**Wooden hydraulic syringe arm kit: product brief**

**Who and why**
- Schools, and families with children from about ten, want a kit that shows how water carries force.
- It is a wooden desk-top arm with a gripper, built by the user and worked by syringes and water. It has no motor or battery.

**What it must do**
- Four motions, each with its own control: turn, raise, bend and grip.
- Carry 10 g at full reach.
- Pick things up to 80 mm wide off the desk, 240 mm from the turning axis.
- Lift them 200 mm, and turn through at least 70 degrees.
- Work from a thumb that gives 10 N in steady use and 20 N at most.
- Move at 45 deg/s turning, 30 raising and 60 bending.
- Stay where it is left, with its load, when the thumbs let go.

**Limits**
- The part that rests on the desk is at most 260 x 140 mm. No rigid loose piece is larger, so the kit packs flat.
- At most 250 g, filled.
- It stands free, without clamps, and must not tip over with its load in any pose.
- Nothing may project underneath and scratch the desk.

**Building and care**
- Built with a screwdriver, a small spanner and white glue.
- Any syringe can be changed later without breaking a glued joint.
- Syringes are ordinary slip-tip ones with ISO 80369-7 cones, so that a school can replace them.
- Used indoors. Tap water will drip on it.

**Volume and making**
- 20,000 kits a year.
- We have printers, routers, laser cutters, small presses and a packing line. Suppliers cover mouldings, turned and sheet-metal parts, timber products, fasteners, tubing and medical disposables.

## Design

**What ten newtons of thumb must move**

Raising the load at full reach puts the most torque on the arm. I estimate 30 g for forearm and gripper, centred 171 mm out. With 10 g at 295 mm and about 800 g·mm for the upper arm, the shoulder carries 30 × 171 + 10 × 295 + 800 = 8,880 g·mm, or 87 N·mm. The other peak load is a 20 N shove on a control.

**Two sizes of syringe**

Equal syringes would pass the thumb's full force, but also need its full travel: 45 mm for the elbow. I use 5 ml controls (12.4 mm bore) and 2.5 ml working cylinders (8.9 mm). The area ratio is 0.515, so 10 N gives 5.15 N, and 23 mm of thumb moves the elbow through its range. The slim barrel, 10.2 mm outside, also fits a 16 mm wide cradle between plates 17 mm apart. A 5 ml barrel would not.

Water is stiff where air would spring. Pulling is limited by the atmosphere to 0.101 MPa × 62 mm² = 6.3 N.

**Paired plates, with cylinders between them**

A single plate per link would carry its cylinder on one side and be twisted by it. Pairs of plates put each cylinder on the centre plane. The forearm and column plates are 17 mm apart inside. The upper arm plates run outside both, with 0.2 mm of play a side.

The shoulder is 105 mm above the desk and the upper arm is 110 mm long. The shut fingertips are 193 mm beyond the elbow. At the elbow's straightest, 27 degrees of bend, reach is 295 mm.

The elbow cylinder could sit out on the forearm, but its weight would then load the shoulder. It hangs on the shoulder screw instead and works a 33 mm tail.

All three arm cylinders use the same cradle: two strips trap the barrel's flange, and a small plate holds the nozzle end. The barrel lies 10 mm off the pivot, because the nozzle passes where the pivot screw crosses.

**Levers at both ends of travel**

The shoulder lever is 42 mm with the arm level, 36 mm at full reach and 16 mm at the raised stop, 26.7 degrees from upright. There the barrel's axis passes only 10 mm from the shoulder, but its offset from the cradle's pivot presses the plunger sideways, which adds 75 × 10 / 118 = 6 mm. Full reach needs 87 / 36 = 2.4 N of the 5.15 N. At the raised stop, with the forearm level, the load is about 62 N·mm. That takes 62 / 16 = 3.9 N, or 3.9 / 0.515 = 7.6 N of thumb before friction.

The elbow lever runs from 20 to 33 mm. Holding a level forearm at its straightest takes about 39 / 20 = 1.95 N, within what suction gives.

**Turning, with a flat underside**

A rack and pinion would give an even lever, but adds teeth and a guide. A crank ear 29 mm from the axis turns the column 78 degrees on 35 mm of stroke. Its lever falls to 13 mm at one end, leaving 5.15 × 13 = 67 N·mm. I estimate friction at 33 to 51 N·mm, to be tested.

A bolt right through the base would scratch the desk. Instead the axle screw enters from above, into a lock nut held in a hexagonal pocket. A 2.5 mm spacer disc and a waxed 1.5 mm thrust disc carry the turntable. Tabs under the column plates run in windows through both discs and stop the swing before the crank reaches dead centre.

**Two fingers from one plunger**

One moving finger would push the object aside. Here a crosshead on the plunger works both fingers through short links. The tips open to about 150 mm.

Pulling the plunger shuts them. Near shut, each tip presses with 2.6 N × 13 / 76 = 0.445 N. With friction of 0.3, two tips hold 0.27 N against the load's 0.10 N. The crosshead's sides stop the opening 20 degrees before the links would lock.

**One sheet, cut by laser**

The kit has 45 wooden pieces in 26 shapes. All are basswood plywood, 2.5 mm thick except for the thrust disc. Routing would round every mortise corner and need a cutter of 1.2 mm or less for the plunger slits. Cutting dies would strain the strips of about 2 mm beside the bores. A laser does both without tooling, though 900,000 pieces a year is much machine time. Whether our cutters have the hours for 20,000 kits isn't shown: the cutting time per kit has to be worked out before release.

Slots are 2.7 mm wide, because sheet thickness varies too much for a push fit. The permanent joints take white glue. Joints that must reopen grip on the length of the tenon instead, which is 0.1 mm more than its mortise, except in the swing bracket, where screws hold a loose collar.

The arm's pivots are M3 screws in 3.2 mm holes, with nylon-insert nuts backed off until the joint turns. The fingers, their links and the swing cylinder turn on tapping screws. Screws, nuts, nylon washers, syringes and tube are bought. The steel is zinc-plated against drips.

**Rack, base and tubes**

The base is 230 x 120 mm. Its length takes the swing cylinder and the control barrels one behind the other. A 1 mm steel ballast plate of that size would weigh 217 g, so the controls at the rear act as the counterweight.

Each control's flange drops 2.25 mm into slots in base and lid, which take the thumb's force. With the lid off, a syringe tilts 5 degrees and draws out.

Clear silicone tubes, 3 mm bore and 5 mm outside, push onto the nozzles. The shoulder and elbow tubes are cut 150 and 180 mm long and rise behind the column in slack bows. The gripper's arches past the forearm's tail.

**Building and changing**

Discs and turntable come first, then the column, swing cylinder, shoulder and elbow cylinders, upper arm and forearm. The rack follows, then the filled tubes. The column's feet, the cradles, the swing bracket and the lid stay dry, so every syringe comes out with a screwdriver and spanner.

**Check against the brief**

- **10 g at full reach:** to be tested with friction. Without it, the load takes 2.4 N of 5.15 N.
- **10 N thumb:** to be tested. The raised stop takes 7.6 N before friction, and a drag of 0.8 N in each stopper would add 0.8 + 0.8 / 0.515 = 2.4 N, which is all that is left.
- **Pick-up at 240 mm:** met, 272 mm at desk level.
- **80 mm objects:** met, about 150 mm.
- **200 mm lift:** met for height, with friction to be tested. The tips reach 318 mm. At 219 mm, with the elbow at its straightest, the shoulder needs 2.9 N.
- **70 degree turn:** met, 78.
- **Speeds:** to be tested. The elbow is fastest and asks 18 mm/s of the thumb. Water leaves the 2 mm nozzle at 0.7 m/s, which costs about 0.2 kPa of 83.
- **Holding the pose:** missed with the load at full reach or held out higher up, which needs a thumb on the control. Elsewhere it rests on stopper and pivot friction, to be tested. Each tube needs a clip just ahead of its control's nozzle that pinches it shut before the thumb lets go. Which clip to use has to be worked out by trial: at the raised stop it must hold 3.9 N / 62 mm² = 0.063 MPa. Its hold is to be tested, and four clips add weight.
- **Footprint and packing:** met, 230 x 120 mm. The swing cylinder's nose overhangs the side by up to about 20 mm, and its tube by more.
- **250 g:** about 190 g by estimate, to be weighed.
- **Standing free:** missed under a thumb's push, when a hand must steady the base. Enough ballast would break the 250 g limit, so I ask the buyer: is that hand acceptable?
- **Tipping:** met by estimate. Swung 48 degrees, the load and forearm pull 3,600 g·mm over the side edge. Base, rack and column hold 87 g × 60 mm = 5,220.
- **Flat underside:** met. The swing bracket's pivot screw has a second 0.5 mm nylon washer under its head and ends 0.7 mm above the desk. Without that washer it would end 0.2 mm above, and three sheets under it, each 0.1 mm thin, would use that up. With it they leave 0.7 - 0.3 = 0.4 mm, for half a millimetre less thread in the base. The axle screw stands on four sheets and keeps 0.6 - 0.4 = 0.2 mm.
- **Tools, slip cones and syringe changes:** met.
- **Drips:** bare plywood is to be tested.

Three weak spots remain. The elbow has no hard stop at its folded end: its control is filled to 2.8 ml, and overfilling can push the working plunger out. The upper arm needs a stop that catches the forearm at 114 degrees. The kit weighs under 2 N, so a hand must steady the base against the thumb. And with the base held, a 10 N tug at shoulder height puts 10 × 98.5 / 10 / 2 = 49 N on each column lock screw, where I count on 35. The column's feet and lock must grow from 20 to 34 mm, front to rear, which gives 10 × 98.5 / 17 / 2 = 29 N.

The model that follows doesn't have the tube clips, the elbow's stop or the longer feet and lock yet. They must be in it before release, and the buyer must have answered about the steadying hand.

design.py (build123d, millimetres) builds the pieces and their assembly, and ends with product, the parts list, where each made piece names the folder of its shop programs. Its other words: bodies: what moves as one, the first standing still; joins: how the copies of a body hold; joints: a tree, each at 0 in the pose drawn; stops: copies that meet at the end of a range; loops: pins that close a linkage; couples: gears, screws, belts and cables; cables: drawn only; order: each copy with the way it comes from, and how far; show: about six seconds of the product at work; yearly: how many are made in a year; spec: the ratings, loads, sizes and flows of such a product; drives: what moves each axis; tools: tool points with their payload. Part 1 of 2:

FILE: design.py
"""Wooden hydraulic syringe arm: a kit of laser-cut plywood, eight syringes, four tubes and screws."""
from collections import namedtuple
from math import acos, asin, atan2, ceil, cos, degrees, floor, hypot, pi, radians, sin, sqrt, tan

from build123d import *

# ---------------------------------------------------------------- pose
SWING = 15          # arm turned toward the swing cylinder
LEAN = 34           # upper arm forward of upright
BEND = 110          # forearm folded down from straight
SPREAD = 26         # each finger opened past parallel, with the links pushed past square
CONTROL_OUT = (55, 46, 19, 34)      # flange to thumb disc: swing, shoulder, elbow, gripper
SWING_RANGE = (-48, 30)     # from stop to stop: its plunger 2 mm short of the barrel's mouth, and 15 degrees short of the crank's dead centre
LEAN_RANGE = (26.7, 90)     # raised until the shoulder's cradle lies on the feet of the elbow's
BEND_RANGE = (27, 114)      # from the working piston drawn home to the control piston pushed home

# ---------------------------------------------------------------- sheet and fits
PLY = 2.5           # model makers' basswood plywood
THIN_PLY = 1.5      # the thrust disc only
PLAY = 0.2          # between plates that turn on each other, and under their screws' heads; set by the screw or lock nut
TABLE_PLAY, FINGER_PLAY = 0.1, 0.05     # their screws are backed off only until they turn, so that they can't rock
SLOT = PLY + PLAY   # mortises and halving slots take the thickest sheet and a glue line
TIGHT = 0.1         # a pressed tenon is this much longer than its mortise
LEAD_IN = 0.4       # on tenons and at the mouths of halving slots
PIVOT_D = 3.2       # turns on a 3 mm screw
LARGE, MEDIUM, SMALL = 3, 2.5, 2.3      # self-tapping screws; one sheet holds 35 N or more
LARGE_PILOT, SMALL_PILOT = 2.3, 1.8     # the small pilot serves the medium screws too
SMALL_CLEAR, GRIP_PIVOT_D = 2.6, 2.7    # the fingers and their links turn on medium screws
FLANGE_SLOT = 1.8
TENON, SMALL_TENON = 10, 5.5

# ---------------------------------------------------------------- base and rack
BASE_L, BASE_W, BASE_R = 230, 120, 5
BASE_FRONT = 32.5   # ahead of the turntable's axis
BASE_REAR = BASE_FRONT - BASE_L
RACK_H, LID_L = 20, 31
CONTROL_PITCH = 30
CONTROL_X = [CONTROL_PITCH * (k - 1.5) for k in range(4)]
WALL_TENON_X = [CONTROL_PITCH * k for k in (-1, 0, 1)]
CHEEK_X = [-56, 0, 56]
RACK_FLANGE, RACK_TENON, RACK_WALL = 4, 13, 23.5        # from the rear edge
CHEEK_REAR, CHEEK_L = 1, 28.5
RACK_SLOT_L, RACK_BORE = 15, 14.2       # a flange's ears fill their slots, so that the barrel can't turn
RACK_LIFT, RACK_TILT = 1, 5     # the bores are longer upward: with the lid off, a syringe tilts out of its slot and draws back
CONTROL_Z = PLY + RACK_H / 2

# ---------------------------------------------------------------- turntable and column
SPACER_D = 37       # of the spacer disc, and of the thrust disc on whose waxed face the turntable slides
SPACER_PCD, SPACER_PAIR = 26, 34        # two pairs of screws, and the angle within a pair
WINDOW_R = (8, 16.3)        # two windows through both discs take the column's stop tabs and the lock screws' tips
STOP_W, STOP_L, FOOT_RISE = 5, 3, 0.3       # a tab reaches below the turntable, and the rest of the foot ends inside it
TABLE_D, EAR_AT, EAR_W = 50, 29, 9
INNER = 17          # between the column plates, and between the forearm plates
PLATE_X = (INNER + PLY) / 2
OUTER = INNER / 2 + PLY
UPPER_OUTER = OUTER + PLAY + PLY
COLUMN_FOOT, COLUMN_TOP_R, COLUMN_H = 20, 5.5, 98.5
COLUMN_PIVOT = (4, 50.5)        # of the shoulder cradle: forward, up
TIE_AT, TIE_L, TIE_W = 36.5, 31, 17
LOCK_L, LOCK_R, LOCK_EAR_R, LOCK_NOTCH = 29, 2, 3.2, (7.5, 9)        # notch: at its root, at its mouth

# ---------------------------------------------------------------- arms
ARM_W, ARM_END = 12, 5
UPPER_L, UPPER_PIN = 110, 75        # from the shoulder: elbow, plunger's pin
TAIL_L, FORE_L, FORE_PIVOT = 33, 101, 15        # from the elbow: plunger's pin, front end, gripper cradle's pivot
CROSS_AT, CROSS_W = 16.5, 10

# ---------------------------------------------------------------- cylinder mounts
CRADLE_L, CRADLE_OFFSET, CRADLE_INNER = 60, 10, 11         # pivot to flange, pivot to the barrel's axis
STRIP_W, STRIP_HEAD, STRIP_END, STRIP_R = 11, 19, 8, 1.8
WORK_SLOT_L = 12
NOZZLE_PLATE_W, NOZZLE_HOLE = 10, 5.4       # the hole carries the boss behind the Luer cone
BRACKET_W, BRACKET_L, BRACKET_EAR_R = 17, 20.5, 3
BRACKET_AT = (-45, -45)     # its pivot, from the turntable's axis
BRACKET_FLANGE, BRACKET_COLLAR, BRACKET_SCREW = 6.3, -5.5, (-2.5, 7.5)      # from its pivot
COLLAR_H, COLLAR_BORE = 15, 10.6
END_W, END_BODY, END_NECK, END_SLIT, END_R = 16, 8, 8, 1.2, 2
END_SCREW, END_EYE, END_NOSE = 3.5, 8.5, 3.5        # from the thumb disc; the nose, from the eye

# ---------------------------------------------------------------- gripper
PALM_REAR, PALM_W, PALM_CROTCH, PALM_GAP = 85, 47, 106, 24      # along the forearm, from the elbow
PALM_LAP = (PALM_REAR + FORE_L) / 2
FINGER_AT, HUB_R = (117, 22), 7
LEVER_L, LEVER_ANGLE, LEVER_R = 16, -63, 5
KNEE_OUT, KNEE_IN, KNEE_R = (5.5, 40), (16.5, 28.5), (6, 4)     # from the finger's pivot: forward, outward
TIP_AT, TIP_W, TIP_R = 68.5, 10, 1.2
LINK_L, LINK_W = 9.5, 7.2
CROSSHEAD_W = 19        # its sides stop the fingers' screw heads 20 degrees before the links would lock
CROSSHEAD_SCREW, CROSSHEAD_PIN, CROSSHEAD_NOSE = 4.5, (9, 3.8), 4.5
SHUT = degrees(atan2(KNEE_OUT[1], TIP_AT) + asin((FINGER_AT[1] - PLAY) / hypot(TIP_AT, KNEE_OUT[1])))       # from parallel until the tips meet

# ---------------------------------------------------------------- bought parts
Syringe = namedtuple("Syringe", "bore outside length flange_l flange_w ear_w disc neck rod ml_a_tick")
CONTROL = Syringe(12.4, 13.8, 59, 24.5, 17, 13.5, 15, 7.5, 70, 0.2)     # 5 ml
WORK = Syringe(8.9, 10.2, 55.5, 21, 13, 4.5, 11.5, 6, 61, 0.1)      # 2.5 ml
EAR_R = 2       # at the corners of a flange's ears
BARREL_CONE, PISTON_CONE, FLANGE_T, RIB_T, STOPPER_L, BEAD = 2, 1.5, 1.6, 1, 7, 0.2     # the bead in the mouth keeps the plunger in
BOSS_D, BOSS_L = 5, 4
LUER_D, LUER_L, LUER_TAPER, LUER_BORE = 4, 7.5, 0.06, 2       # Luer slip cone, ISO 80369-7
NOZZLE_L = BARREL_CONE + BOSS_L + LUER_L
TUBE_D, TUBE_GRIP = 5, 6.5      # outside, and how far it is pushed onto a nozzle
PAN = {SMALL: (4, 1.6), MEDIUM: (5, 2), LARGE: (5.4, 2.1)}        # tapping screws' heads: across, high
M3_HEAD, NUT_AF, NUT_H, NUT_HEX = (5.6, 2.4), 5.5, 4, 2.4
NUT_POCKET = NUT_AF - TIGHT     # through spacer disc and base: the axle's nut is a push fit, keyed however deep it sits
WAFER = {SMALL: (4.5, 0.8), LARGE: (6, 1)}      # thin heads, which lie below the thrust face and under the swing barrel
DISC_SCREW_L, SWIVEL_L, AXLE_L = 4.5, 8, 10     # each ends inside the base, clear of the table
WASHER_D, WASHER_T, THRUST_WASHER_T = 7, 0.5, 1.5       # nylon: under the bracket, under its pivot screw's head and on the crank; on the turntable's axle
CLAMP_SPACER_D = 5      # nylon, as thick as a plunger's rib: the screw of a pair of end plates is drawn tight on it

TABLE_Z = 2 * PLY + THIN_PLY
SWING_Z = 3 * PLY + WASHER_T + COLLAR_H / 2
MIN_X, MAX_X, MIN_Y = (Align.MIN, Align.CENTER), (Align.MAX, Align.CENTER), (Align.CENTER, Align.MIN)


def polar(length, angle):
    return length * cos(radians(angle)), length * sin(radians(angle))


def both(x, y):
    """A point and its mirror image in the X axis."""
    return [(x, -y), (x, y)]


def holes(d, *places):
    with Locations(*places):
        Circle(d / 2, mode=Mode.SUBTRACT)


def slots(length, width, *places, align=Align.CENTER):
    with Locations(*places):
        Rectangle(length, width, align=align, mode=Mode.SUBTRACT)


def tenon(length, width, *places):
    """A tongue with its corners cut."""
    x, y = length / 2, width / 2
    half = [(x, LEAD_IN - y), (x, y - LEAD_IN), (x - LEAD_IN, y), (LEAD_IN - x, y)]
    with Locations(*places or [(0, 0)]):
        Polygon(*half, *[(-u, -v) for u, v in half], align=None)


def halvings(depth, heading, *mouths):
    """Slots for a crossing plate, each running from its mouth along the heading."""
    y = SLOT / 2
    side = [(-1, y + LEAD_IN), (0, y + LEAD_IN), (LEAD_IN, y), (depth, y)]
    with Locations(*[Pos(*mouth) * Rot(0, 0, heading) for mouth in mouths]):
        Polygon(*[(u, -v) for u, v in side], *reversed(side), align=None, mode=Mode.SUBTRACT)


def corners(sketch, *places):
    """The sketch's vertices that lie nearest to these places."""
    return [sketch.vertices().sort_by_distance((*p, 0))[0] for p in places]


def tangent(point, centre, r, side):
    """Where a line from the point touches the circle."""
    dx, dy = point[0] - centre[0], point[1] - centre[1]
    x, y = polar(r, degrees(atan2(dy, dx) + side * acos(r / hypot(dx, dy))))
    return centre[0] + x, centre[1] + y


# ================================================================ base and rack
def rack_slots(rear, mortise):
    """Mortises for the cheeks and slots for the control flanges, in base and lid."""
    slots(SLOT, mortise, *[(x, rear + RACK_TENON) for x in CHEEK_X])
    slots(RACK_SLOT_L, FLANGE_SLOT, *[(x, rear + RACK_FLANGE) for x in CONTROL_X])


def make_base():
    with BuildPart() as base:
        with BuildSketch() as plan:
            with Locations((0, BASE_REAR)):
                Rectangle(BASE_W, BASE_L, align=MIN_Y)
            fillet(plan.vertices().group_by(Axis.Y)[-1], BASE_R)
            rack_slots(BASE_REAR, TENON + PLAY)
            slots(TENON + PLAY, SLOT, *[(x, BASE_REAR + RACK_WALL) for x in WALL_TENON_X])
            RegularPolygon(NUT_POCKET / 2, 6, major_radius=False, mode=Mode.SUBTRACT)
            holes(SMALL_PILOT, *SPACER_SCREWS)
            holes(LARGE_PILOT, BRACKET_AT, (-BRACKET_AT[0], BRACKET_AT[1]))     # the swing bracket's pivot, and a spare
        extrude(amount=PLY)
    return base.part


def make_rack_wall():
    with BuildPart() as wall:
        with BuildSketch():
            Rectangle(BASE_W, RACK_H, align=MIN_Y)
            tenon(TENON, 2 * PLY, *[(x, 0) for x in WALL_TENON_X])
            halvings(RACK_H / 2, -90, *[(x, RACK_H) for x in CHEEK_X])
            with Locations(*[(x, (RACK_H + RACK_LIFT) / 2) for x in CONTROL_X]):
                SlotCenterToCenter(RACK_LIFT, RACK_BORE, rotation=90, mode=Mode.SUBTRACT)
        extrude(amount=PLY)
    return wall.part


def make_rack_cheek():
    with BuildPart() as cheek:
        with BuildSketch():
            with Locations((CHEEK_REAR, RACK_H / 2)):
                Rectangle(CHEEK_L, RACK_H, align=MIN_X)
            tenon(TENON, RACK_H + 2 * PLY, (RACK_TENON, RACK_H / 2))
            halvings(RACK_H / 2, 90, (RACK_WALL, 0))
        extrude(amount=PLY)
    return cheek.part


def make_rack_lid():
    with BuildPart() as lid:
        with BuildSketch():
            Rectangle(BASE_W, LID_L, align=MIN_Y)
            rack_slots(0, TENON - TIGHT)
        extrude(amount=PLY)
    return lid.part


# ================================================================ turntable and column
SWING_MIDDLE, SWING_HALF = sum(SWING_RANGE) / 2, (SWING_RANGE[1] - SWING_RANGE[0]) / 2
SPACER_SCREWS = [polar(SPACER_PCD / 2, SWING_MIDDLE + spoke + side * SPACER_PAIR / 2) for spoke in (90, 270) for side in (-1, 1)]
LOCK_SCREWS = [(-LOCK_L / 2, 0), (LOCK_L / 2, 0)]
PLATES_X = [-PLATE_X, PLATE_X]


def stop_window():
    """At each end of the swing a column plate's tab lies flat on an end of this window"""
    arcs = [(r, SWING_HALF + degrees(asin(STOP_W / 2 / r))) for r in WINDOW_R]
    with BuildSketch() as window:
        with BuildLine():
            for r, half in arcs:
                CenterArc((0, 0), r, -half, 2 * half)
            for side in (-1, 1):
                Line(*[polar(r, side * half) for r, half in arcs])
        make_face()
    return window.sketch


def make_spacer_disc():
    """Glued and screwed to the base."""
    window = stop_window()
    with BuildPart() as disc:
        with BuildSketch():
            Circle(SPACER_D / 2)
            with PolarLocations(0, 2, SWING_MIDDLE):
                add(window, mode=Mode.SUBTRACT)
            RegularPolygon(NUT_POCKET / 2, 6, major_radius=False, mode=Mode.SUBTRACT)
            holes(SMALL_CLEAR, *SPACER_SCREWS)
        extrude(amount=PLY)
    return disc.part


def make_thrust_disc():
    """Glued on the spacer disc, whose screws' heads locate it. The axle's nut bears on its underside"""
    window = stop_window()
    with BuildPart() as disc:
        with BuildSketch():
            Circle(SPACER_D / 2)
            with PolarLocations(0, 2, SWING_MIDDLE):
                add(window, mode=Mode.SUBTRACT)
            holes(PIVOT_D, (0, 0))
            holes(WAFER[SMALL][0] + PLAY, *SPACER_SCREWS)
        extrude(amount=THIN_PLY)
    return disc.part


def make_turntable():
    with BuildPart() as table:
        with BuildSketch():
            Circle(TABLE_D / 2)
            SlotCenterPoint((-EAR_AT / 2, 0), (-EAR_AT, 0), EAR_W)
            slots(SLOT, COLUMN_FOOT - TIGHT, *[(x, 0) for x in PLATES_X])
            holes(PIVOT_D, (0, 0))
            holes(SMALL_PILOT, *LOCK_SCREWS)
            holes(LARGE_PILOT, (-EAR_AT, 0))
        extrude(amount=PLY)
    return table.part


def make_spacer_ring():
    """Lifts the swing cylinder, at its bracket and at the ear, so that the thumb disc passes over the turntable."""
    with BuildPart() as ring:
        with BuildSketch():
            Circle(EAR_W / 2)
            holes(LARGE_PILOT, (0, 0))      # doubles the length of the pivot screw's thread
        extrude(amount=PLY)
    return ring.part


def make_column_plate():
    half, top = COLUMN_FOOT / 2, (0, COLUMN_H)
    front, rear = tangent((half, PLY), top, COLUMN_TOP_R, 1), tangent((-half, PLY), top, COLUMN_TOP_R, -1)
    at_tie = half - (half - COLUMN_TOP_R) * TIE_AT / COLUMN_H
    with BuildPart() as plate:
        with BuildSketch() as side:
            with BuildLine():
                Polyline(rear, (-half, PLY), (-half, FOOT_RISE), (half, FOOT_RISE), (half, PLY), front)
                ThreePointArc(front, (0, COLUMN_H + COLUMN_TOP_R), rear)
            make_face()
            chamfer(side.vertices().group_by(Axis.Y)[0], LEAD_IN)
            tenon(STOP_W, 2 * STOP_L)       # the swing's stop
            halvings(half, 0, (-half, 1.5 * PLY))        # for the lock, which lies on the turntable
            halvings(at_tie, 0, (-at_tie, TIE_AT + PLY / 2))
            holes(PIVOT_D, top, COLUMN_PIVOT)
        extrude(amount=PLY)
    return plate.part


def make_column_lock():
    """Slides into both column plates from behind, and is screwed to the turntable."""
    root, mouth = (w / 2 for w in LOCK_NOTCH)
    with BuildPart() as lock:
        with BuildSketch() as plan:
            Rectangle(LOCK_L, COLUMN_FOOT)
            fillet(plan.vertices().group_by(Axis.Y)[0], LOCK_R)
            with Locations(*LOCK_SCREWS):
                Circle(LOCK_EAR_R)
            halvings(COLUMN_FOOT / 2, -90, *[(x, COLUMN_FOOT / 2) for x in PLATES_X])
            Polygon((root, 0), (mouth, COLUMN_FOOT / 2), (-mouth, COLUMN_FOOT / 2), (-root, 0), align=None, mode=Mode.SUBTRACT)
            holes(2 * root, (0, 0))     # clears the axle's head
            holes(SMALL_CLEAR, *LOCK_SCREWS)
        extrude(amount=PLY)
    return lock.part


def make_column_tie():
    with BuildPart() as tie:
        with BuildSketch():
            Rectangle(TIE_L, TIE_W)
            halvings(TIE_W / 2, -90, *[(x, TIE_W / 2) for x in PLATES_X])
        extrude(amount=PLY)
    return tie.part


# ================================================================ arms
def arm_bar(start, end):
    with Locations(((start + end) / 2, 0)):
        SlotOverall(end - start, ARM_W)


def make_upper_arm_plate():
    with BuildPart() as plate:
        with BuildSketch():
            arm_bar(-ARM_END, UPPER_L + ARM_END)
            holes(PIVOT_D, (0, 0), (UPPER_PIN, 0), (UPPER_L, 0))
        extrude(amount=PLY)
    return plate.part


def make_forearm_plate():
    with BuildPart() as plate:
        with BuildSketch():
            arm_bar(-TAIL_L - ARM_END, FORE_L)
            halvings(FORE_L - PALM_LAP, 180, (FORE_L, 0))
            slots(SMALL_TENON + PLAY, SLOT, (-CROSS_AT, 0))
            holes(PIVOT_D, (-TAIL_L, 0), (0, 0), (FORE_PIVOT, 0))
        extrude(amount=PLY)
    return plate.part


def make_cross_piece():
    with BuildPart() as piece:
        with BuildSketch():
            Rectangle(CROSS_W, INNER)
            tenon(SMALL_TENON, INNER + 2 * PLY)
        extrude(amount=PLY)
    return piece.part


# ================================================================ cylinder mounts
def make_cradle_strip():
    """Pivot at the origin; the barrel lies along X at CRADLE_OFFSET."""
    foot, head = STRIP_END / 2, CRADLE_L - STRIP_END / 2
    near, far = CRADLE_OFFSET - STRIP_W / 2, CRADLE_OFFSET + STRIP_W / 2
    low, high = CRADLE_OFFSET - STRIP_HEAD / 2, CRADLE_OFFSET + STRIP_HEAD / 2
    with BuildPart() as strip:
        with BuildSketch() as side:
            Polygon((-foot, -foot), (foot, -foot), (foot, near), (head, near), (head, low), (head + STRIP_END, low),
                    (head + STRIP_END, high), (head, high), (head, far), (-foot, far), align=None)
            fillet(side.vertices(), STRIP_R)
            slots(FLANGE_SLOT, WORK_SLOT_L, (CRADLE_L, CRADLE_OFFSET))
            slots(SLOT, SMALL_TENON - TIGHT, (0, CRADLE_OFFSET))
            holes(PIVOT_D, (0, 0))
        extrude(amount=PLY)
    return strip.part


def make_nozzle_plate():
    with BuildPart() as plate:
        with BuildSketch():
            Rectangle(CRADLE_INNER, NOZZLE_PLATE_W)
            tenon(CRADLE_INNER + 2 * PLY, SMALL_TENON)
            holes(NOZZLE_HOLE, (0, 0))
        extrude(amount=PLY)
    return plate.part


def bracket_plate(screw_hole):
    with BuildPart() as plate:
        with BuildSketch():
            Rectangle(BRACKET_L, BRACKET_W)
            with Locations(*both(*BRACKET_SCREW)):
                Circle(BRACKET_EAR_R)
            slots(FLANGE_SLOT, WORK_SLOT_L, (BRACKET_FLANGE, 0))
            slots(SLOT, SMALL_TENON + PLAY, (BRACKET_COLLAR, 0))
            holes(PIVOT_D, (0, 0))
            holes(screw_hole, *both(*BRACKET_SCREW))
        extrude(amount=PLY)
    return plate.part


def make_bracket_foot():
    return bracket_plate(SMALL_PILOT)


def make_bracket_top():
    return bracket_plate(SMALL_CLEAR)


def make_bracket_collar():
    with BuildPart() as collar:
        with BuildSketch():
            Rectangle(BRACKET_W, COLLAR_H)
            tenon(SMALL_TENON, COLLAR_H + 2 * PLY)
            holes(COLLAR_BORE, (0, 0))
        extrude(amount=PLY)
    return collar.part


def thumb_catch(screw_at, screw_hole):
    """A T slot for a plunger's thumb disc and rib, and the hole for the screw that clamps a pair of plates."""
    slots(FLANGE_SLOT, WORK_SLOT_L, (0, 0))
    slots(END_BODY / 2, END_SLIT, (0, 0), align=MAX_X)
    holes(screw_hole, (screw_at, 0))


def end_plate(screw_hole):
    with BuildPart() as plate:
        with BuildSketch() as plan:
            Rectangle(END_BODY, END_W)
            Rectangle(END_EYE + END_NOSE, END_NECK, align=MIN_X)
            fillet(plan.vertices(), END_R)
            thumb_catch(END_SCREW, screw_hole)
            holes(PIVOT_D, (END_EYE, 0))
        extrude(amount=PLY)
    return plate.part


def make_plunger_end_plate():
    return end_plate(SMALL_PILOT)


def make_plunger_end_top():
    return end_plate(SMALL_CLEAR)


# ================================================================ gripper
LEVER_PIN = polar(LEVER_L, LEVER_ANGLE)


def crosshead(screw_hole):
    with BuildPart() as plate:
        with BuildSketch() as plan:
            with Locations((-END_BODY / 2, 0)):
                Rectangle(END_BODY / 2 + CROSSHEAD_PIN[0] + CROSSHEAD_NOSE, CROSSHEAD_W, align=MIN_X)
            fillet(plan.vertices(), END_R)
            thumb_catch(CROSSHEAD_SCREW, screw_hole)
            holes(SMALL_PILOT, *both(*CROSSHEAD_PIN))
        extrude(amount=PLY)
    return plate.part


def make_crosshead_plate():
    return crosshead(SMALL_PILOT)


def make_crosshead_top():
    return crosshead(SMALL_CLEAR)


def make_palm():
    """Drawn with the elbow as its origin."""
    rear, crotch = (PALM_REAR, PALM_W / 2), (PALM_CROTCH, PALM_GAP / 2)
    outer, inner = tangent(rear, FINGER_AT, HUB_R, -1), tangent(crotch, FINGER_AT, HUB_R, 1)
    with BuildPart() as palm:
        with BuildSketch():
            with BuildLine():
                Polyline((PALM_REAR, 0), rear, outer)
                ThreePointArc(outer, (FINGER_AT[0] + HUB_R, FINGER_AT[1]), inner)
                Polyline(inner, crotch, (PALM_CROTCH, 0))
                mirror(about=Plane.XZ)
            make_face()
            halvings(PALM_LAP - PALM_REAR, 0, *both(PALM_REAR, PLATE_X))
            holes(SMALL_PILOT, *both(*FINGER_AT))
        extrude(amount=PLY)
    return palm.part


def make_finger():
    """Pivot at the origin. The bevelled tips lie flat on each other when shut."""
    flare = 90 - degrees(asin((HUB_R - LEVER_R) / LEVER_L))
    hub_rear, hub_front = polar(HUB_R, LEVER_ANGLE - flare), polar(HUB_R, LEVER_ANGLE + flare)
    on_lever = lambda angle: tuple(a + b for a, b in zip(LEVER_PIN, polar(LEVER_R, LEVER_ANGLE + angle)))
    back = tangent(KNEE_OUT, (0, 0), HUB_R, 1)
    tip, heel = (TIP_AT, KNEE_OUT[1]), (TIP_AT - TIP_W / tan(radians(SHUT)), KNEE_OUT[1] - TIP_W)
    with BuildPart() as finger:
        with BuildSketch() as plan:
            with BuildLine():
                Polyline(on_lever(flare), hub_front, KNEE_IN, heel, tip, KNEE_OUT, back)
                ThreePointArc(back, (-HUB_R, 0), hub_rear)
                Line(hub_rear, on_lever(-flare))
                ThreePointArc(on_lever(-flare), on_lever(0), on_lever(flare))
            make_face()
            fillet(corners(plan, KNEE_OUT), KNEE_R[0])
            fillet(corners(plan, KNEE_IN, hub_front), KNEE_R[1])
            fillet(corners(plan, tip, heel), TIP_R)
            holes(GRIP_PIVOT_D, (0, 0))
            holes(SMALL_PILOT, LEVER_PIN)
        extrude(amount=PLY)
    return finger.part


def make_finger_link():
    with BuildPart() as link:
        with BuildSketch():
            SlotCenterPoint((LINK_L / 2, 0), (LINK_L, 0), LINK_W)
            holes(GRIP_PIVOT_D, (0, 0), (LINK_L, 0))
        extrude(amount=PLY)
    return link.part


# ================================================================ bought syringes, along X with the nozzle toward -X
def barrel(s):
    """Origin in the middle of the flange."""
    r, bore, mouth = s.outside / 2, s.bore / 2, FLANGE_T / 2
    bottom, tip = -s.length, -s.length - NOZZLE_L
    shoulder, luer = bottom - BARREL_CONE, tip + LUER_L
    tick = 1000 * s.ml_a_tick / (pi * bore ** 2)
    with BuildPart() as body:
        with BuildSketch(Plane.YZ) as flange:
            with BuildLine():
                ear, end = s.ear_w / 2, s.flange_l / 2
                for side in (-1, 1):
                    ThreePointArc((side * ear, -end), (side * s.flange_w / 2, 0), (side * ear, end))
                    Line((-ear, side * end), (ear, side * end))
            make_face()
            fillet(flange.vertices(), EAR_R)
            holes(s.bore, (0, 0))
        extrude(amount=mouth, both=True)
        with BuildSketch():
            Polygon((mouth, bore), (mouth, r), (bottom - 0.7, r), (shoulder, BOSS_D / 2), (luer, BOSS_D / 2),
                    (luer, (LUER_D + LUER_TAPER * LUER_L) / 2), (tip, LUER_D / 2), (tip, LUER_BORE / 2),
                    (bottom - PISTON_CONE, LUER_BORE / 2), (bottom, bore), (-1.5, bore), (-1, bore - BEAD), (-0.5, bore), align=None)
        revolve(axis=Axis.X)
        for k in range(26):     # the scale, with a long tick at every fifth
            with BuildSketch(Plane.YZ.offset(bottom + k * tick)):
                Circle(r + 0.5)
                Circle(r - 0.1, mode=Mode.SUBTRACT)
                Rectangle(s.outside, r * (0.7 if k % 5 else 1.3), align=MIN_X, mode=Mode.INTERSECT)
            extrude(amount=0.3, mode=Mode.SUBTRACT)
    return body.part


def plunger(s):
    """Origin in the middle of the thumb disc."""
    rib, neck = s.bore / 2 - BEAD - 0.1, s.neck / 2
    with BuildPart() as rod:
        with BuildSketch(Plane.YZ):
            Circle(s.disc / 2)
        extrude(amount=FLANGE_T / 2, both=True)
        fillet(rod.edges().filter_by(GeomType.CIRCLE), 0.4)
        for plane in (Plane.XY, Plane.XZ):
            with BuildSketch(plane):
                edge = [(0, neck), (-0.5 * s.disc, neck), (-1.3 * s.disc, rib), (1 - s.rod, rib)]
                Polygon(*edge, *[(x, -y) for x, y in reversed(edge)], align=None)
            extrude(amount=RIB_T / 2, both=True)
        with BuildSketch():     # head, with the peg that the stopper snaps on
            Polygon((1 - s.rod, 0), (1 - s.rod, s.bore / 2 - 0.1), (-s.rod, s.bore / 2 - 0.1),
                    *[(x - s.rod, y) for x, y in peg(s)], align=None)
        revolve(axis=Axis.X)
    return rod.part


def peg(s):
    return [(0, s.bore / 5), (-2, s.bore / 5), (-2, s.bore / 3.3), (-3.5, s.bore / 3.3), (-4.5, 0)]


def stopper(s):
    """Two sealing lips; origin at its back face."""
    lip, waist = s.bore / 2, s.bore / 2 - 0.6
    with BuildPart() as rubber:
        with BuildSketch():
            Polygon((0, waist), (-0.8, lip), (-2, lip), (-2.8, waist), (2.3 - STOPPER_L, waist), (1.5 - STOPPER_L, lip),
                    (-STOPPER_L, lip), (-STOPPER_L - PISTON_CONE, LUER_BORE / 2), (-STOPPER_L - PISTON_CONE, 0), *reversed(peg(s)), align=None)
        revolve(axis=Axis.X)
    return rubber.part


def make_control_barrel():
    return barrel(CONTROL)


def make_control_plunger():
    return plunger(CONTROL)


def make_control_stopper():
    return stopper(CONTROL)


def make_cylinder_barrel():
    return barrel(WORK)


def make_cylinder_plunger():
    return plunger(WORK)


def make_cylinder_stopper():
    return stopper(WORK)


# ================================================================ bought fasteners
def pan_screw(d, length, head):
    """Cross-recessed pan head on z = 0, shank toward -Z."""
    across, high = head
    with BuildPart() as screw:
        Cylinder(across / 2, high, align=(Align.CENTER, Align.CENTER, Align.MIN))
        fillet(screw.edges().group_by(Axis.Z)[-1], 0.55 * high)
        Cylinder(d / 2, length, align=(Align.CENTER, Align.CENTER, Align.MAX))
        chamfer(screw.edges().group_by(Axis.Z)[0], 0.12 * d)
        for plane in (Plane.XZ, Plane.YZ):
            with BuildSketch(plane):
                Polygon((-0.28 * across, high), (-0.1 * across, 0.3 * high), (0.1 * across, 0.3 * high), (0.28 * across, high), align=None)
            extrude(amount=0.11 * d, both=True, mode=Mode.SUBTRACT)
    return screw.part


def make_pivot_screw(length):
    return pan_screw(3, length, M3_HEAD)


def make_tapping_screw(d, length):
    return pan_screw(d, length, PAN[d])


def make_wafer_screw(d, length):
    return pan_screw(d, length, WAFER[d])


def make_lock_nut():
    with BuildPart() as nut:
        with BuildSketch():
            RegularPolygon(NUT_AF / 2, 6, major_radius=False)
        extrude(amount=NUT_HEX)
        Cylinder(2.6, NUT_H, align=(Align.CENTER, Align.CENTER, Align.MIN))
        fillet(nut.edges().group_by(Axis.Z)[-1], 0.6)
        Hole(1.5)
    return nut.part


def make_washer(bore, outside, thickness):
    with BuildPart() as washer:
        with BuildSketch():
            Circle(outside / 2)
            holes(bore, (0, 0))
        extrude(amount=thickness)
    return washer.part


# ================================================================ where the links stand
def at(frame, x=0, y=0, z=0):
    return [round(v, 4) for v in (frame * Pos(x, y, z)).position]


def way(frame, x=0, y=0, z=0):
    return [round(v, 6) for v in ((frame * Pos(x, y, z)).position - frame.position).normalized()]


def aim(frame, pivot, pin, offset):
    """A cylinder's mount, turned about its pivot until the barrel's axis meets the pin; and its plunger's place."""
    dx, dy, _ = (frame.inverse() * pin).position - Vector(pivot)
    mount = frame * Pos(*pivot) * Rot(0, 0, degrees(atan2(dy, dx) - asin(offset / hypot(dx, dy))))
    return mount, mount * Pos(sqrt(dx ** 2 + dy ** 2 - offset ** 2) - END_EYE, offset)


def linkage(spread, past_square):
    """From the elbow to the gripper plunger's thumb disc, and the angle of the links to the plunger."""
    x, y = polar(LEVER_L, LEVER_ANGLE + spread)
    angle = degrees(asin((FINGER_AT[1] + y - CROSSHEAD_PIN[1]) / LINK_L))
    angle = 180 - angle if past_square else angle
    return FINGER_AT[0] + x - polar(LINK_L, angle)[0] - CROSSHEAD_PIN[0], angle


def spread_at(y):
    """How far a finger is open when its link's screw stands this far from the plunger's axis."""
    return degrees(asin((y - FINGER_AT[1]) / LEVER_L)) - LEVER_ANGLE


FLIP = Rot(180, 0, 0)
MIDDLE = Pos(0, 0, -PLY / 2)        # a plate centred on its frame
LEVEL = Rot(-90, 0, 0)      # from a link's side to its top

TABLE = Pos(0, 0, TABLE_Z) * Rot(0, 0, SWING)
COLUMN = TABLE * Plane.YZ.location      # X forward, Y up, Z across toward the nuts
UPPER = COLUMN * Pos(0, COLUMN_H) * Rot(0, 0, 90 - LEAN)
FORE = UPPER * Pos(UPPER_L, 0) * Rot(0, 0, -BEND)
PALM = FORE * LEVEL


def swing_cylinder(swing):
    return aim(Pos(0, 0, SWING_Z), BRACKET_AT, Rot(0, 0, swing) * Pos(-EAR_AT, 0), 0)


def shoulder_cylinder(lean):
    return aim(COLUMN, COLUMN_PIVOT, UPPER * Rot(0, 0, LEAN - lean) * Pos(UPPER_PIN, 0), CRADLE_OFFSET)


def elbow_cylinder(bend):
    return aim(UPPER, (0, 0), FORE * Rot(0, 0, BEND - bend) * Pos(-TAIL_L, 0), CRADLE_OFFSET)


BRACKET, SWING_RAM = swing_cylinder(SWING)
SHOULDER_CRADLE, SHOULDER_RAM = shoulder_cylinder(LEAN)
ELBOW_CRADLE, ELBOW_RAM = elbow_cylinder(BEND)
GRIP_CRADLE = FORE * Pos(FORE_PIVOT, 0)
GRIP_OUT, LINK_TURN = linkage(SPREAD, True)
GRIP_RAM = PALM * Pos(GRIP_OUT, 0, CRADLE_OFFSET)
CRADLES = [SHOULDER_CRADLE, ELBOW_CRADLE, GRIP_CRADLE]
RAMS = [SWING_RAM, SHOULDER_RAM, ELBOW_RAM, GRIP_RAM]
CYLINDERS = [BRACKET * Pos(BRACKET_FLANGE, 0), *[c * Pos(CRADLE_L, CRADLE_OFFSET) for c in CRADLES]]
CONTROLS = [Pos(x, BASE_REAR + RACK_FLANGE, CONTROL_Z) * Rot(0, 0, -90) for x in CONTROL_X]
THUMBS = [c * Pos(out, 0) for c, out in zip(CONTROLS, CONTROL_OUT)]

FINGER_Z = PLY      # middle of the sheet, above the middle of the palm, on which it lies
LINK_Z = 2 * (PLY + PLAY)
SIDES = (-1, 1)
FINGERS = [PALM * Pos(FINGER_AT[0], s * FINGER_AT[1], FINGER_Z) * Rot(90 - 90 * s, 0, 0) * Rot(0, 0, SPREAD) for s in SIDES]
LINKS = [GRIP_RAM * Pos(CROSSHEAD_PIN[0], s * CROSSHEAD_PIN[1], LINK_Z - CRADLE_OFFSET) * Rot(0, 0, s * LINK_TURN) for s in SIDES]
CLAMP_Z = RIB_T / 2 + PLY       # outer face of a plunger's end plates
CLAMPS = [*[r * Pos(END_SCREW, 0) for r in RAMS[:3]], GRIP_RAM * Pos(CROSSHEAD_SCREW, 0)]

SHORT_PIVOTS = [COLUMN * Pos(*COLUMN_PIVOT), FORE * Pos(-TAIL_L, 0), GRIP_CRADLE]
LONG_PIVOTS = [UPPER, UPPER * Pos(UPPER_PIN, 0), FORE]
SHORT_PIVOT_L, LONG_PIVOT_L = 30, 35        # the next stock lengths that pass right through the lock nuts' rings
TAPPING = {"Fixing screw": (SMALL, 7), "Clamp screw": (SMALL, 6), "Bracket screw": (SMALL, 22),
           "Short axle screw": (MEDIUM, 6), "Link screw": (MEDIUM, 9), "Crank screw": (LARGE, 12)}


def pair(frame, gap):
    """Two plates either side of the frame's XY plane, this far apart inside."""
    return [frame * Pos(0, 0, -gap / 2 - PLY), frame * Pos(0, 0, gap / 2)]

if __name__ == "__main__":
    cheek, column, upper, fore = make_rack_cheek(), make_column_plate(), make_upper_arm_plate(), make_forearm_plate()
    strip, nozzle_plate, ring = make_cradle_strip(), make_nozzle_plate(), make_spacer_ring()
    end_bottom, end_top, finger, link = make_plunger_end_plate(), make_plunger_end_top(), make_finger(), make_finger_link()
    nut, disc_screw = make_lock_nut(), make_wafer_screw(SMALL, DISC_SCREW_L)
    washer, clamp_spacer = make_washer(PIVOT_D, WASHER_D, WASHER_T), make_washer(GRIP_PIVOT_D, CLAMP_SPACER_D, RIB_T)
    control = make_control_barrel(), make_control_plunger(), make_control_stopper()
    cylinder = make_cylinder_barrel(), make_cylinder_plunger(), make_cylinder_stopper()
    short_pivot, long_pivot = make_pivot_screw(SHORT_PIVOT_L), make_pivot_screw(LONG_PIVOT_L)
    screw = {name: make_tapping_screw(*size) for name, size in TAPPING.items()}
    assembly = Compound(children=[
        Pos(0, 0, 0) * make_base(),  # Base-1
        Pos(0, BASE_REAR + RACK_WALL, PLY) * Plane.XZ.location * MIDDLE * make_rack_wall(),  # Rack wall-1
        *[Pos(x, BASE_REAR, PLY) * Plane.YZ.location * MIDDLE * cheek for x in CHEEK_X],  # Rack cheek
        Pos(0, BASE_REAR, PLY + RACK_H) * make_rack_lid(),  # Rack lid-1
        *[c * control[0] for c in CONTROLS],  # Control barrel
        *[t * control[1] for t in THUMBS],  # Control plunger
        *[t * Pos(-CONTROL.rod, 0) * control[2] for t in THUMBS],  # Control stopper
        Pos(0, 0, PLY) * make_spacer_disc(),  # Spacer disc-1
        *[Pos(*p, 2 * PLY) * disc_screw for p in SPACER_SCREWS],  # Disc screw
        Pos(0, 0, 2 * PLY) * make_thrust_disc(),  # Thrust disc-1
        TABLE * make_turntable(),  # Turntable-1
        TABLE * Pos(0, 0, PLY) * make_washer(PIVOT_D, WASHER_D, THRUST_WASHER_T),  # Thrust washer-1
        Pos(0, 0, TABLE_Z + PLY + THRUST_WASHER_T + TABLE_PLAY) * make_pivot_screw(AXLE_L),  # Long axle screw-1
        *[p * column for p in pair(COLUMN, INNER)],  # Column plate
        TABLE * Pos(0, 0, PLY) * make_column_lock(),  # Column lock-1
        *[TABLE * Pos(*p, 2 * PLY) * screw["Fixing screw"] for p in LOCK_SCREWS],  # Fixing screw
        TABLE * Pos(0, 0, TIE_AT) * make_column_tie(),  # Column tie-1
        *[p * upper for p in pair(UPPER, 2 * (OUTER + PLAY))],  # Upper arm plate
        *[p * fore for p in pair(FORE, INNER)],  # Forearm plate
        PALM * Pos(-CROSS_AT, 0) * MIDDLE * make_cross_piece(),  # Cross piece-1
        *[p * Pos(0, 0, -OUTER) * FLIP * short_pivot for p in SHORT_PIVOTS],  # Short pivot screw
        *[p * Pos(0, 0, -UPPER_OUTER) * FLIP * long_pivot for p in LONG_PIVOTS],  # Long pivot screw
        *[p * Pos(0, 0, OUTER) * nut for p in SHORT_PIVOTS],  # Lock nut
        *[p * Pos(0, 0, UPPER_OUTER) * nut for p in LONG_PIVOTS],  # Lock nut
        Pos(0, 0, 2 * PLY) * FLIP * nut,  # Lock nut-7
        *[c * cylinder[0] for c in CYLINDERS],  # Cylinder barrel
        *[r * cylinder[1] for r in RAMS],  # Cylinder plunger
        *[r * Pos(-WORK.rod, 0) * cylinder[2] for r in RAMS],  # Cylinder stopper
        *[p * strip for c in CRADLES for p in pair(c, CRADLE_INNER)],  # Cradle strip
        *[c * Pos(0, CRADLE_OFFSET) * Rot(0, 90, 0) * MIDDLE * nozzle_plate for c in CRADLES],  # Nozzle plate
        pair(BRACKET, COLLAR_H)[0] * make_bracket_foot(),  # Bracket foot-1
        pair(BRACKET, COLLAR_H)[1] * make_bracket_top(),  # Bracket top-1
        BRACKET * Pos(BRACKET_COLLAR, 0) * Plane.YZ.location * MIDDLE * make_bracket_collar(),  # Bracket collar-1
        *[BRACKET * Pos(*p, COLLAR_H / 2 + PLY) * screw["Bracket screw"] for p in both(*BRACKET_SCREW)],  # Bracket screw
        Pos(*BRACKET_AT, PLY) * ring,  # Spacer ring-1
        TABLE * Pos(-EAR_AT, 0, PLY) * ring,  # Spacer ring-2
        Pos(*BRACKET_AT, 2 * PLY) * washer,  # Axle washer-1
        TABLE * Pos(-EAR_AT, 0, 2 * PLY) * washer,  # Axle washer-2
        BRACKET * Pos(0, 0, -COLLAR_H / 2) * washer,  # Axle washer-3
        BRACKET * Pos(0, 0, WASHER_T + PLAY - COLLAR_H / 2) * make_wafer_screw(LARGE, SWIVEL_L),  # Swivel screw-1
        *[pair(r, RIB_T)[0] * end_bottom for r in RAMS[:3]],  # Plunger end plate
        *[pair(r, RIB_T)[1] * end_top for r in RAMS[:3]],  # Plunger end top
        pair(GRIP_RAM, RIB_T)[0] * make_crosshead_plate(),  # Crosshead plate-1
        pair(GRIP_RAM, RIB_T)[1] * make_crosshead_top(),  # Crosshead top-1
        *[c * Pos(0, 0, -RIB_T / 2) * clamp_spacer for c in CLAMPS],  # Clamp spacer
        *[c * Pos(0, 0, CLAMP_Z) * screw["Clamp screw"] for c in CLAMPS],  # Clamp screw
        SWING_RAM * Pos(END_EYE, 0, CLAMP_Z + PLAY) * screw["Crank screw"],  # Crank screw-1
        PALM * MIDDLE * make_palm(),  # Palm-1
        *[f * MIDDLE * finger for f in FINGERS],  # Finger
        *[k * MIDDLE * link for k in LINKS],  # Finger link
        *[k * Pos(0, 0, -PLY / 2 - PLAY) * FLIP * screw["Link screw"] for k in LINKS],  # Link screw
        *[PALM * Pos(*p, FINGER_Z + PLY / 2 + FINGER_PLAY) * screw["Short axle screw"] for p in both(*FINGER_AT)],  # Short axle screw
        *[k * Pos(LINK_L, 0, PLY / 2 + PLAY) * screw["Short axle screw"] for k in LINKS],  # Short axle screw
    ])


# ================================================================ product
def copies(name, *numbers):
    return [f"{name}-{n}" for n in numbers]


def hinge(name, on, moves, frame, span, **more):
    return {"name": name, "type": "hinge", "on": on, "moves": moves, "at": at(frame), "axis": way(frame, z=1), "range": span, **more}


def slide(name, on, moves, frame, span, **more):
    return {"name": name, "type": "slide", "on": on, "moves": moves, "at": at(frame), "axis": way(frame, x=1), "range": span, **more}


def pin(first, second, frame):
    return {"between": [first, second], "at": at(frame), "axis": way(frame, z=1)}


def put(names, frame, distance, **direction):
    return {"put": [names] if isinstance(names, str) else names, "from": way(frame, **direction), "travel": distance}


def syringe(kind, n):
    return [f"{kind} barrel-{n}", f"{kind} plunger-{n}", f"{kind} stopper-{n}"]


def stroke(s, barrel_frame, plunger_frame):
    """From the piston on the barrel's floor to its head at the bead in the mouth."""
    out = (plunger_frame.position - barrel_frame.position).length
    return [round(s.rod + STOPPER_L - s.length - out, 2), round(s.rod - 2.2 - out, 2)]


def travel(cylinder_at, posed, span):
    """What a working plunger travels while its axis runs through its range."""
    here, *ends = [(mount.inverse() * ram).position.X for mount, ram in map(cylinder_at, (posed, *span))]
    return [round(min(ends) - here - PLAY, 1), round(max(ends) - here + PLAY, 1)]


def sway(cylinder_at, posed, span):
    """What a cylinder's mount turns while its axis runs through its range."""
    back = cylinder_at(posed)[0].inverse()
    turns = [(back * cylinder_at(angle)[0]).orientation.Z for angle in range(floor(span[0]), ceil(span[1]) + 1)]
    return [floor(min(turns) - PLAY), ceil(max(turns) + PLAY)]


def tapping(d, length, head):
    return {"bought": f"blunt {head} head self-tapping screw PB{d}x{length}", "material": "cold-heading steel C10C", "finish": "zinc steel",
            "threads": [{"male": True, "d": d, "pitch": -round(0.35 * d, 2), "from": [0, 0, 0], "to": [0, 0, -length]}]}


def rod_end(n):
    """What is clamped on the thumb disc of working syringe n, from below."""
    bottom, top = ("Crosshead plate-1", "Crosshead top-1") if n == 4 else (f"Plunger end plate-{n}", f"Plunger end top-{n}")
    return [bottom, f"Clamp spacer-{n}", top, f"Clamp screw-{n}"]


def ram_steps(n):
    ram, (bottom, *rest) = RAMS[n - 1], rod_end(n)
    return [{"put": syringe("Cylinder", n)}, put(bottom, ram, 10, z=-1), *[put(name, ram, 10, z=1) for name in rest]]


def control_step(n):
    """A control syringe goes in nose down through the wall, and its flange drops into the base's slot."""
    fulcrum = CONTROLS[n - 1] * Pos(-(CONTROL.flange_l / 2 - RACK_H / 2) / tan(radians(RACK_TILT)), 0, -RACK_H / 2)
    return {**put(syringe("Control", n), fulcrum * Rot(0, -RACK_TILT, 0), 80, x=1), "turn": {"at": at(fulcrum), "axis": way(fulcrum, y=-1), "angle": RACK_TILT}}


def cradle_steps(n):
    cradle = CRADLES[n - 1]
    return [put(f"Nozzle plate-{n}", cradle, 15, x=-1), put(f"Cradle strip-{2 * n - 1}", cradle, 10, z=-1), put(f"Cradle strip-{2 * n}", cradle, 10, z=1)]


def pivot_steps(screw_name, nut_number):
    return [put(screw_name, COLUMN, 40, z=-1), put(f"Lock nut-{nut_number}", COLUMN, 10, z=1)]


def point(body, frame, place, heading):
    return [body, at(frame, *place), way(frame, *heading)]


def circuit(n, route):
    """A tube pushed over two Luer cones, and the water in it, which reaches from piston to piston."""
    name, control, work = CIRCUITS[n], CONTROLS[n], CYLINDERS[n]
    leave, enter, face = -CONTROL.length - NOZZLE_L, -WORK.length - NOZZLE_L, STOPPER_L + PISTON_CONE
    run = [point("frame", control, [leave], [-1]), *route, point(MOUNTS[n], work, [enter], [1])]
    tube = [point("frame", control, [leave + TUBE_GRIP], [-1]), *run, point(MOUNTS[n], work, [enter + TUBE_GRIP], [1])]
    water = [point(f"{name} control plunger", THUMBS[n], [-CONTROL.rod - face], [-1]), *run, point(f"{name} plunger", RAMS[n], [-WORK.rod - face], [1])]
    return [{"d": TUBE_D, "finish": "clear", "through": tube}, {"d": LUER_BORE - PLAY, "finish": "clear", "through": water}]


WORLD = Location()
CIRCUITS = ["swing", "shoulder", "elbow", "gripper"]
MOUNTS = ["swing bracket", "shoulder cradle", "elbow cradle", "forearm"]
TUBE_ROUTES = [
    [point("frame", WORLD, (-52, -101, 8.5), (-0.65, 0.75, -0.2)),
     point("swing bracket", BRACKET, (-55, 12, -9), (-0.55, 0.85, 0)),
     point("swing bracket", BRACKET, (-77, 26, -11), (-1, 0, 0)),
     point("swing bracket", BRACKET, (-92, 12, -6.5), (0, -1, 0.3)),
     point("swing bracket", BRACKET, (-77, -2, -2), (1, 0, 0.1))],
    [point("frame", WORLD, (9, -65, 13), (0.15, 1, 0.25))],
    [point("frame", WORLD, (20, -65, 12), (-0.3, 1, 0.3))],
    [point("frame", WORLD, (34, -40, 76), (-0.08, 0.33, 0.94)),
     point("forearm", FORE, (-27, 2, 21), (0.7, 0.65, -0.35)),
     point("forearm", FORE, (-11, 10, 8), (0.75, 0.1, -0.65))],
]
AREA_RATIO = (WORK.bore / CONTROL.bore) ** 2
STOPPED, WIDEST = spread_at(CROSSHEAD_W / 2 + PAN[MEDIUM][0] / 2), spread_at(CROSSHEAD_PIN[1] + LINK_L)
GRIP_SHUT, GRIP_OPEN = (round(linkage(*end)[0] - GRIP_OUT, 2) for end in ((-SHUT, False), (STOPPED, True)))
FINGER_SWAY = [floor(-SHUT - SPREAD), ceil(WIDEST - SPREAD)]
LINK_SWAY = [floor(LINK_TURN - linkage(STOPPED, True)[1]), ceil(LINK_TURN - linkage(-90 - LEVER_ANGLE, False)[1])]
WOODEN = ["Base", "Rack wall", "Rack cheek", "Rack lid", "Spacer disc", "Thrust disc", "Spacer ring", "Turntable", "Column plate", "Column lock",
          "Column tie", "Upper arm plate", "Forearm plate", "Cross piece", "Cradle strip", "Nozzle plate", "Bracket foot", "Bracket top",
          "Bracket collar", "Plunger end plate", "Plunger end top", "Crosshead plate", "Crosshead top", "Palm", "Finger", "Finger link"]
CONTROL_UNIT = "5 ml Luer slip syringe, master cylinder, bore 12.4 mm"
WORK_UNIT = "2.5 ml Luer slip syringe, hydraulic cylinder, bore 8.9 mm"

product = {
    "name": "Wooden hydraulic syringe robot arm kit",
    "yearly": 20000,
    "pieces": {
        **{name: {"folder": name.lower().replace(" ", "_"), "material": "plywood", "finish": "plywood"} for name in WOODEN},
        "Control barrel": {"bought": CONTROL_UNIT, "material": "PP", "finish": "clear", "grams": 2.0},
        "Control plunger": {"bought": CONTROL_UNIT, "material": "PP", "finish": "white plastic", "grams": 1.7},
        "Control stopper": {"bought": CONTROL_UNIT, "material": "rubber", "finish": "black rubber", "grams": 0.7},
        "Cylinder barrel": {"bought": WORK_UNIT, "material": "PP", "finish": "clear", "grams": 1.4},
        "Cylinder plunger": {"bought": WORK_UNIT, "material": "PP", "finish": "#232c8c plastic", "grams": 1.0},
        "Cylinder stopper": {"bought": WORK_UNIT, "material": "rubber", "finish": "black rubber", "grams": 0.4},
        "Short pivot screw": {"bought": f"ISO7045 M3x{SHORT_PIVOT_L}", "finish": "zinc steel"},
        "Long pivot screw": {"bought": f"ISO7045 M3x{LONG_PIVOT_L}", "finish": "zinc steel"},
        "Long axle screw": {"bought": f"ISO7045 M3x{AXLE_L}", "finish": "zinc steel"},
        "Lock nut": {"bought": "ISO10511 M3", "finish": "zinc steel"},
        "Axle washer": {"bought": "NYLON M3", "finish": "white plastic"},
        "Thrust washer": {"bought": f"nylon washer {PIVOT_D} x {WASHER_D} x {THRUST_WASHER_T}", "material": "PA6", "finish": "white plastic"},
        "Clamp spacer": {"bought": f"nylon washer {GRIP_PIVOT_D} x {CLAMP_SPACER_D} x {RIB_T}", "material": "PA6", "finish": "white plastic"},
        "Disc screw": tapping(SMALL, DISC_SCREW_L, "wafer"),
        "Swivel screw": tapping(LARGE, SWIVEL_L, "wafer"),
        **{name: tapping(*size, "pan") for name, size in TAPPING.items()},
    },
    "bodies": {
        "frame": ["Base-1"],
        "column": ["Turntable-1", "Thrust washer-1", "Axle washer-2", *copies("Column plate", 1, 2), "Column lock-1", "Column tie-1",
                   *copies("Fixing screw", 1, 2), "Short pivot screw-1", "Lock nut-1", "Crank screw-1", "Spacer ring-2"],
        "upper arm": [*copies("Upper arm plate", 1, 2), *copies("Long pivot screw", 1, 2, 3), *copies("Lock nut", 4, 5, 6)],
        "forearm": [*copies("Forearm plate", 1, 2), "Cross piece-1", "Palm-1", *copies("Short pivot screw", 2, 3), *copies("Lock nut", 2, 3),
                    *copies("Short axle screw", 1, 2), "Cylinder barrel-4", *copies("Cradle strip", 5, 6), "Nozzle plate-3"],
        "swing bracket": ["Bracket foot-1", "Axle washer-3", "Bracket top-1", "Bracket collar-1", *copies("Bracket screw", 1, 2), "Cylinder barrel-1"],
        "shoulder cradle": ["Cylinder barrel-2", *copies("Cradle strip", 1, 2), "Nozzle plate-1"],
        "elbow cradle": ["Cylinder barrel-3", *copies("Cradle strip", 3, 4), "Nozzle plate-2"],
        **{f"{name} plunger": [*syringe("Cylinder", n)[1:], *rod_end(n)] for n, name in enumerate(CIRCUITS[:3], 1)},
        "gripper plunger": [*syringe("Cylinder", 4)[1:], *rod_end(4), *copies("Link screw", 1, 2)],
        "right link": ["Finger link-1"],
        "left link": ["Finger link-2"],
        "right finger": ["Finger-1", "Short axle screw-3"],
        "left finger": ["Finger-2", "Short axle screw-4"],
        **{f"{name} control plunger": syringe("Control", n)[1:] for n, name in enumerate(CIRCUITS, 1)},
    },
    # Tenons and halvings take white glue, for the sheet's thickness scatters more than a push fit bears
    # The lid, the column's feet, the bracket's collar and the cradles go together dry, so that every syringe can be changed.
    # Screws hold the column and the collar, a cradle is captive between the plates that carry its pivot, and nothing lifts the lid.
    "joins": [
        ["Spacer disc-1", "Base-1", "glue"],
        ["Thrust disc-1", "Spacer disc-1", "glue"],
        ["Rack wall-1", "Base-1", "glue"],
        *[[c, other, "glue"] for c in copies("Rack cheek", 1, 2, 3) for other in ("Base-1", "Rack wall-1")],
        *[[c, "Rack lid-1", "press"] for c in copies("Rack cheek", 1, 2, 3)],
        *[[c, "Turntable-1", "press"] for c in copies("Column plate", 1, 2)],
        *[[c, other, "glue"] for c in copies("Column plate", 1, 2) for other in ("Column lock-1", "Column tie-1")],
        *[[c, other, "glue"] for c in copies("Forearm plate", 1, 2) for other in ("Cross piece-1", "Palm-1")],
        *[[f"Nozzle plate-{n}", c, "press"] for n in (1, 2, 3) for c in copies("Cradle strip", 2 * n - 1, 2 * n)],
    ],
    "joints": [
        hinge("swing", "frame", "column", TABLE, [a - SWING for a in SWING_RANGE]),
        hinge("shoulder", "column", "upper arm", UPPER, [round(LEAN - a, 1) for a in reversed(LEAN_RANGE)], after={"elbow": BEND - BEND_RANGE[0]}),
        hinge("elbow", "upper arm", "forearm", FORE, [BEND - a for a in reversed(BEND_RANGE)]),
        slide("gripper", "forearm", "gripper plunger", GRIP_RAM, [GRIP_SHUT, GRIP_OPEN]),
        hinge("swing bracket", "frame", "swing bracket", BRACKET, sway(swing_cylinder, SWING, SWING_RANGE)),
        hinge("shoulder cradle", "column", "shoulder cradle", SHOULDER_CRADLE, sway(shoulder_cylinder, LEAN, LEAN_RANGE)),
        hinge("elbow cradle", "upper arm", "elbow cradle", ELBOW_CRADLE, sway(elbow_cylinder, BEND, BEND_RANGE)),
        slide("swing cylinder", "swing bracket", "swing plunger", SWING_RAM, travel(swing_cylinder, SWING, SWING_RANGE)),
        slide("shoulder cylinder", "shoulder cradle", "shoulder plunger", SHOULDER_RAM, travel(shoulder_cylinder, LEAN, LEAN_RANGE)),
        slide("elbow cylinder", "elbow cradle", "elbow plunger", ELBOW_RAM, travel(elbow_cylinder, BEND, BEND_RANGE)),
        hinge("right link", "gripper plunger", "right link", LINKS[0], LINK_SWAY),
        hinge("left link", "gripper plunger", "left link", LINKS[1], [-a for a in reversed(LINK_SWAY)]),
        hinge("right finger", "forearm", "right finger", FINGERS[0], FINGER_SWAY),
        hinge("left finger", "forearm", "left finger", FINGERS[1], FINGER_SWAY),
        *[slide(f"{name} control", "frame", f"{name} control plunger", t, stroke(CONTROL, c, t)) for name, c, t in zip(CIRCUITS, CONTROLS, THUMBS)],
    ],
    "stops": [
        *[{"joint": "swing", "at": a - SWING, "between": ["Column plate-1", "Thrust disc-1"]} for a in SWING_RANGE],
        {"joint": "shoulder", "at": round(LEAN - LEAN_RANGE[0], 1), "between": ["Cradle strip-1", "Cradle strip-3"]},
        {"joint": "elbow", "at": BEND - BEND_RANGE[1], "between": ["Control stopper-3", "Control barrel-3"]},
        {"joint": "gripper", "at": GRIP_SHUT, "between": ["Finger-1", "Finger-2"]},
        {"joint": "gripper", "at": GRIP_OPEN, "between": ["Short axle screw-3", "Crosshead plate-1"]},
    ],
    "loops": [
        pin("swing plunger", "column", SWING_RAM * Pos(END_EYE, 0)),
        pin("shoulder plunger", "upper arm", SHOULDER_RAM * Pos(END_EYE, 0)),
        pin("elbow plunger", "forearm", ELBOW_RAM * Pos(END_EYE, 0)),
        pin("right link", "right finger", LINKS[0] * Pos(LINK_L, 0)),
        pin("left link", "left finger", LINKS[1] * Pos(LINK_L, 0)),
    ],
    # The hand moves a control plunger, and water drives its working plunger in the ratio of their areas.
    "couples": [{"follows": f"{name} control", "drive": ram, "ratio": -round(AREA_RATIO, 3), "cable": True}
                for name, ram in zip(CIRCUITS, ["swing cylinder", "shoulder cylinder", "elbow cylinder", "gripper"])],
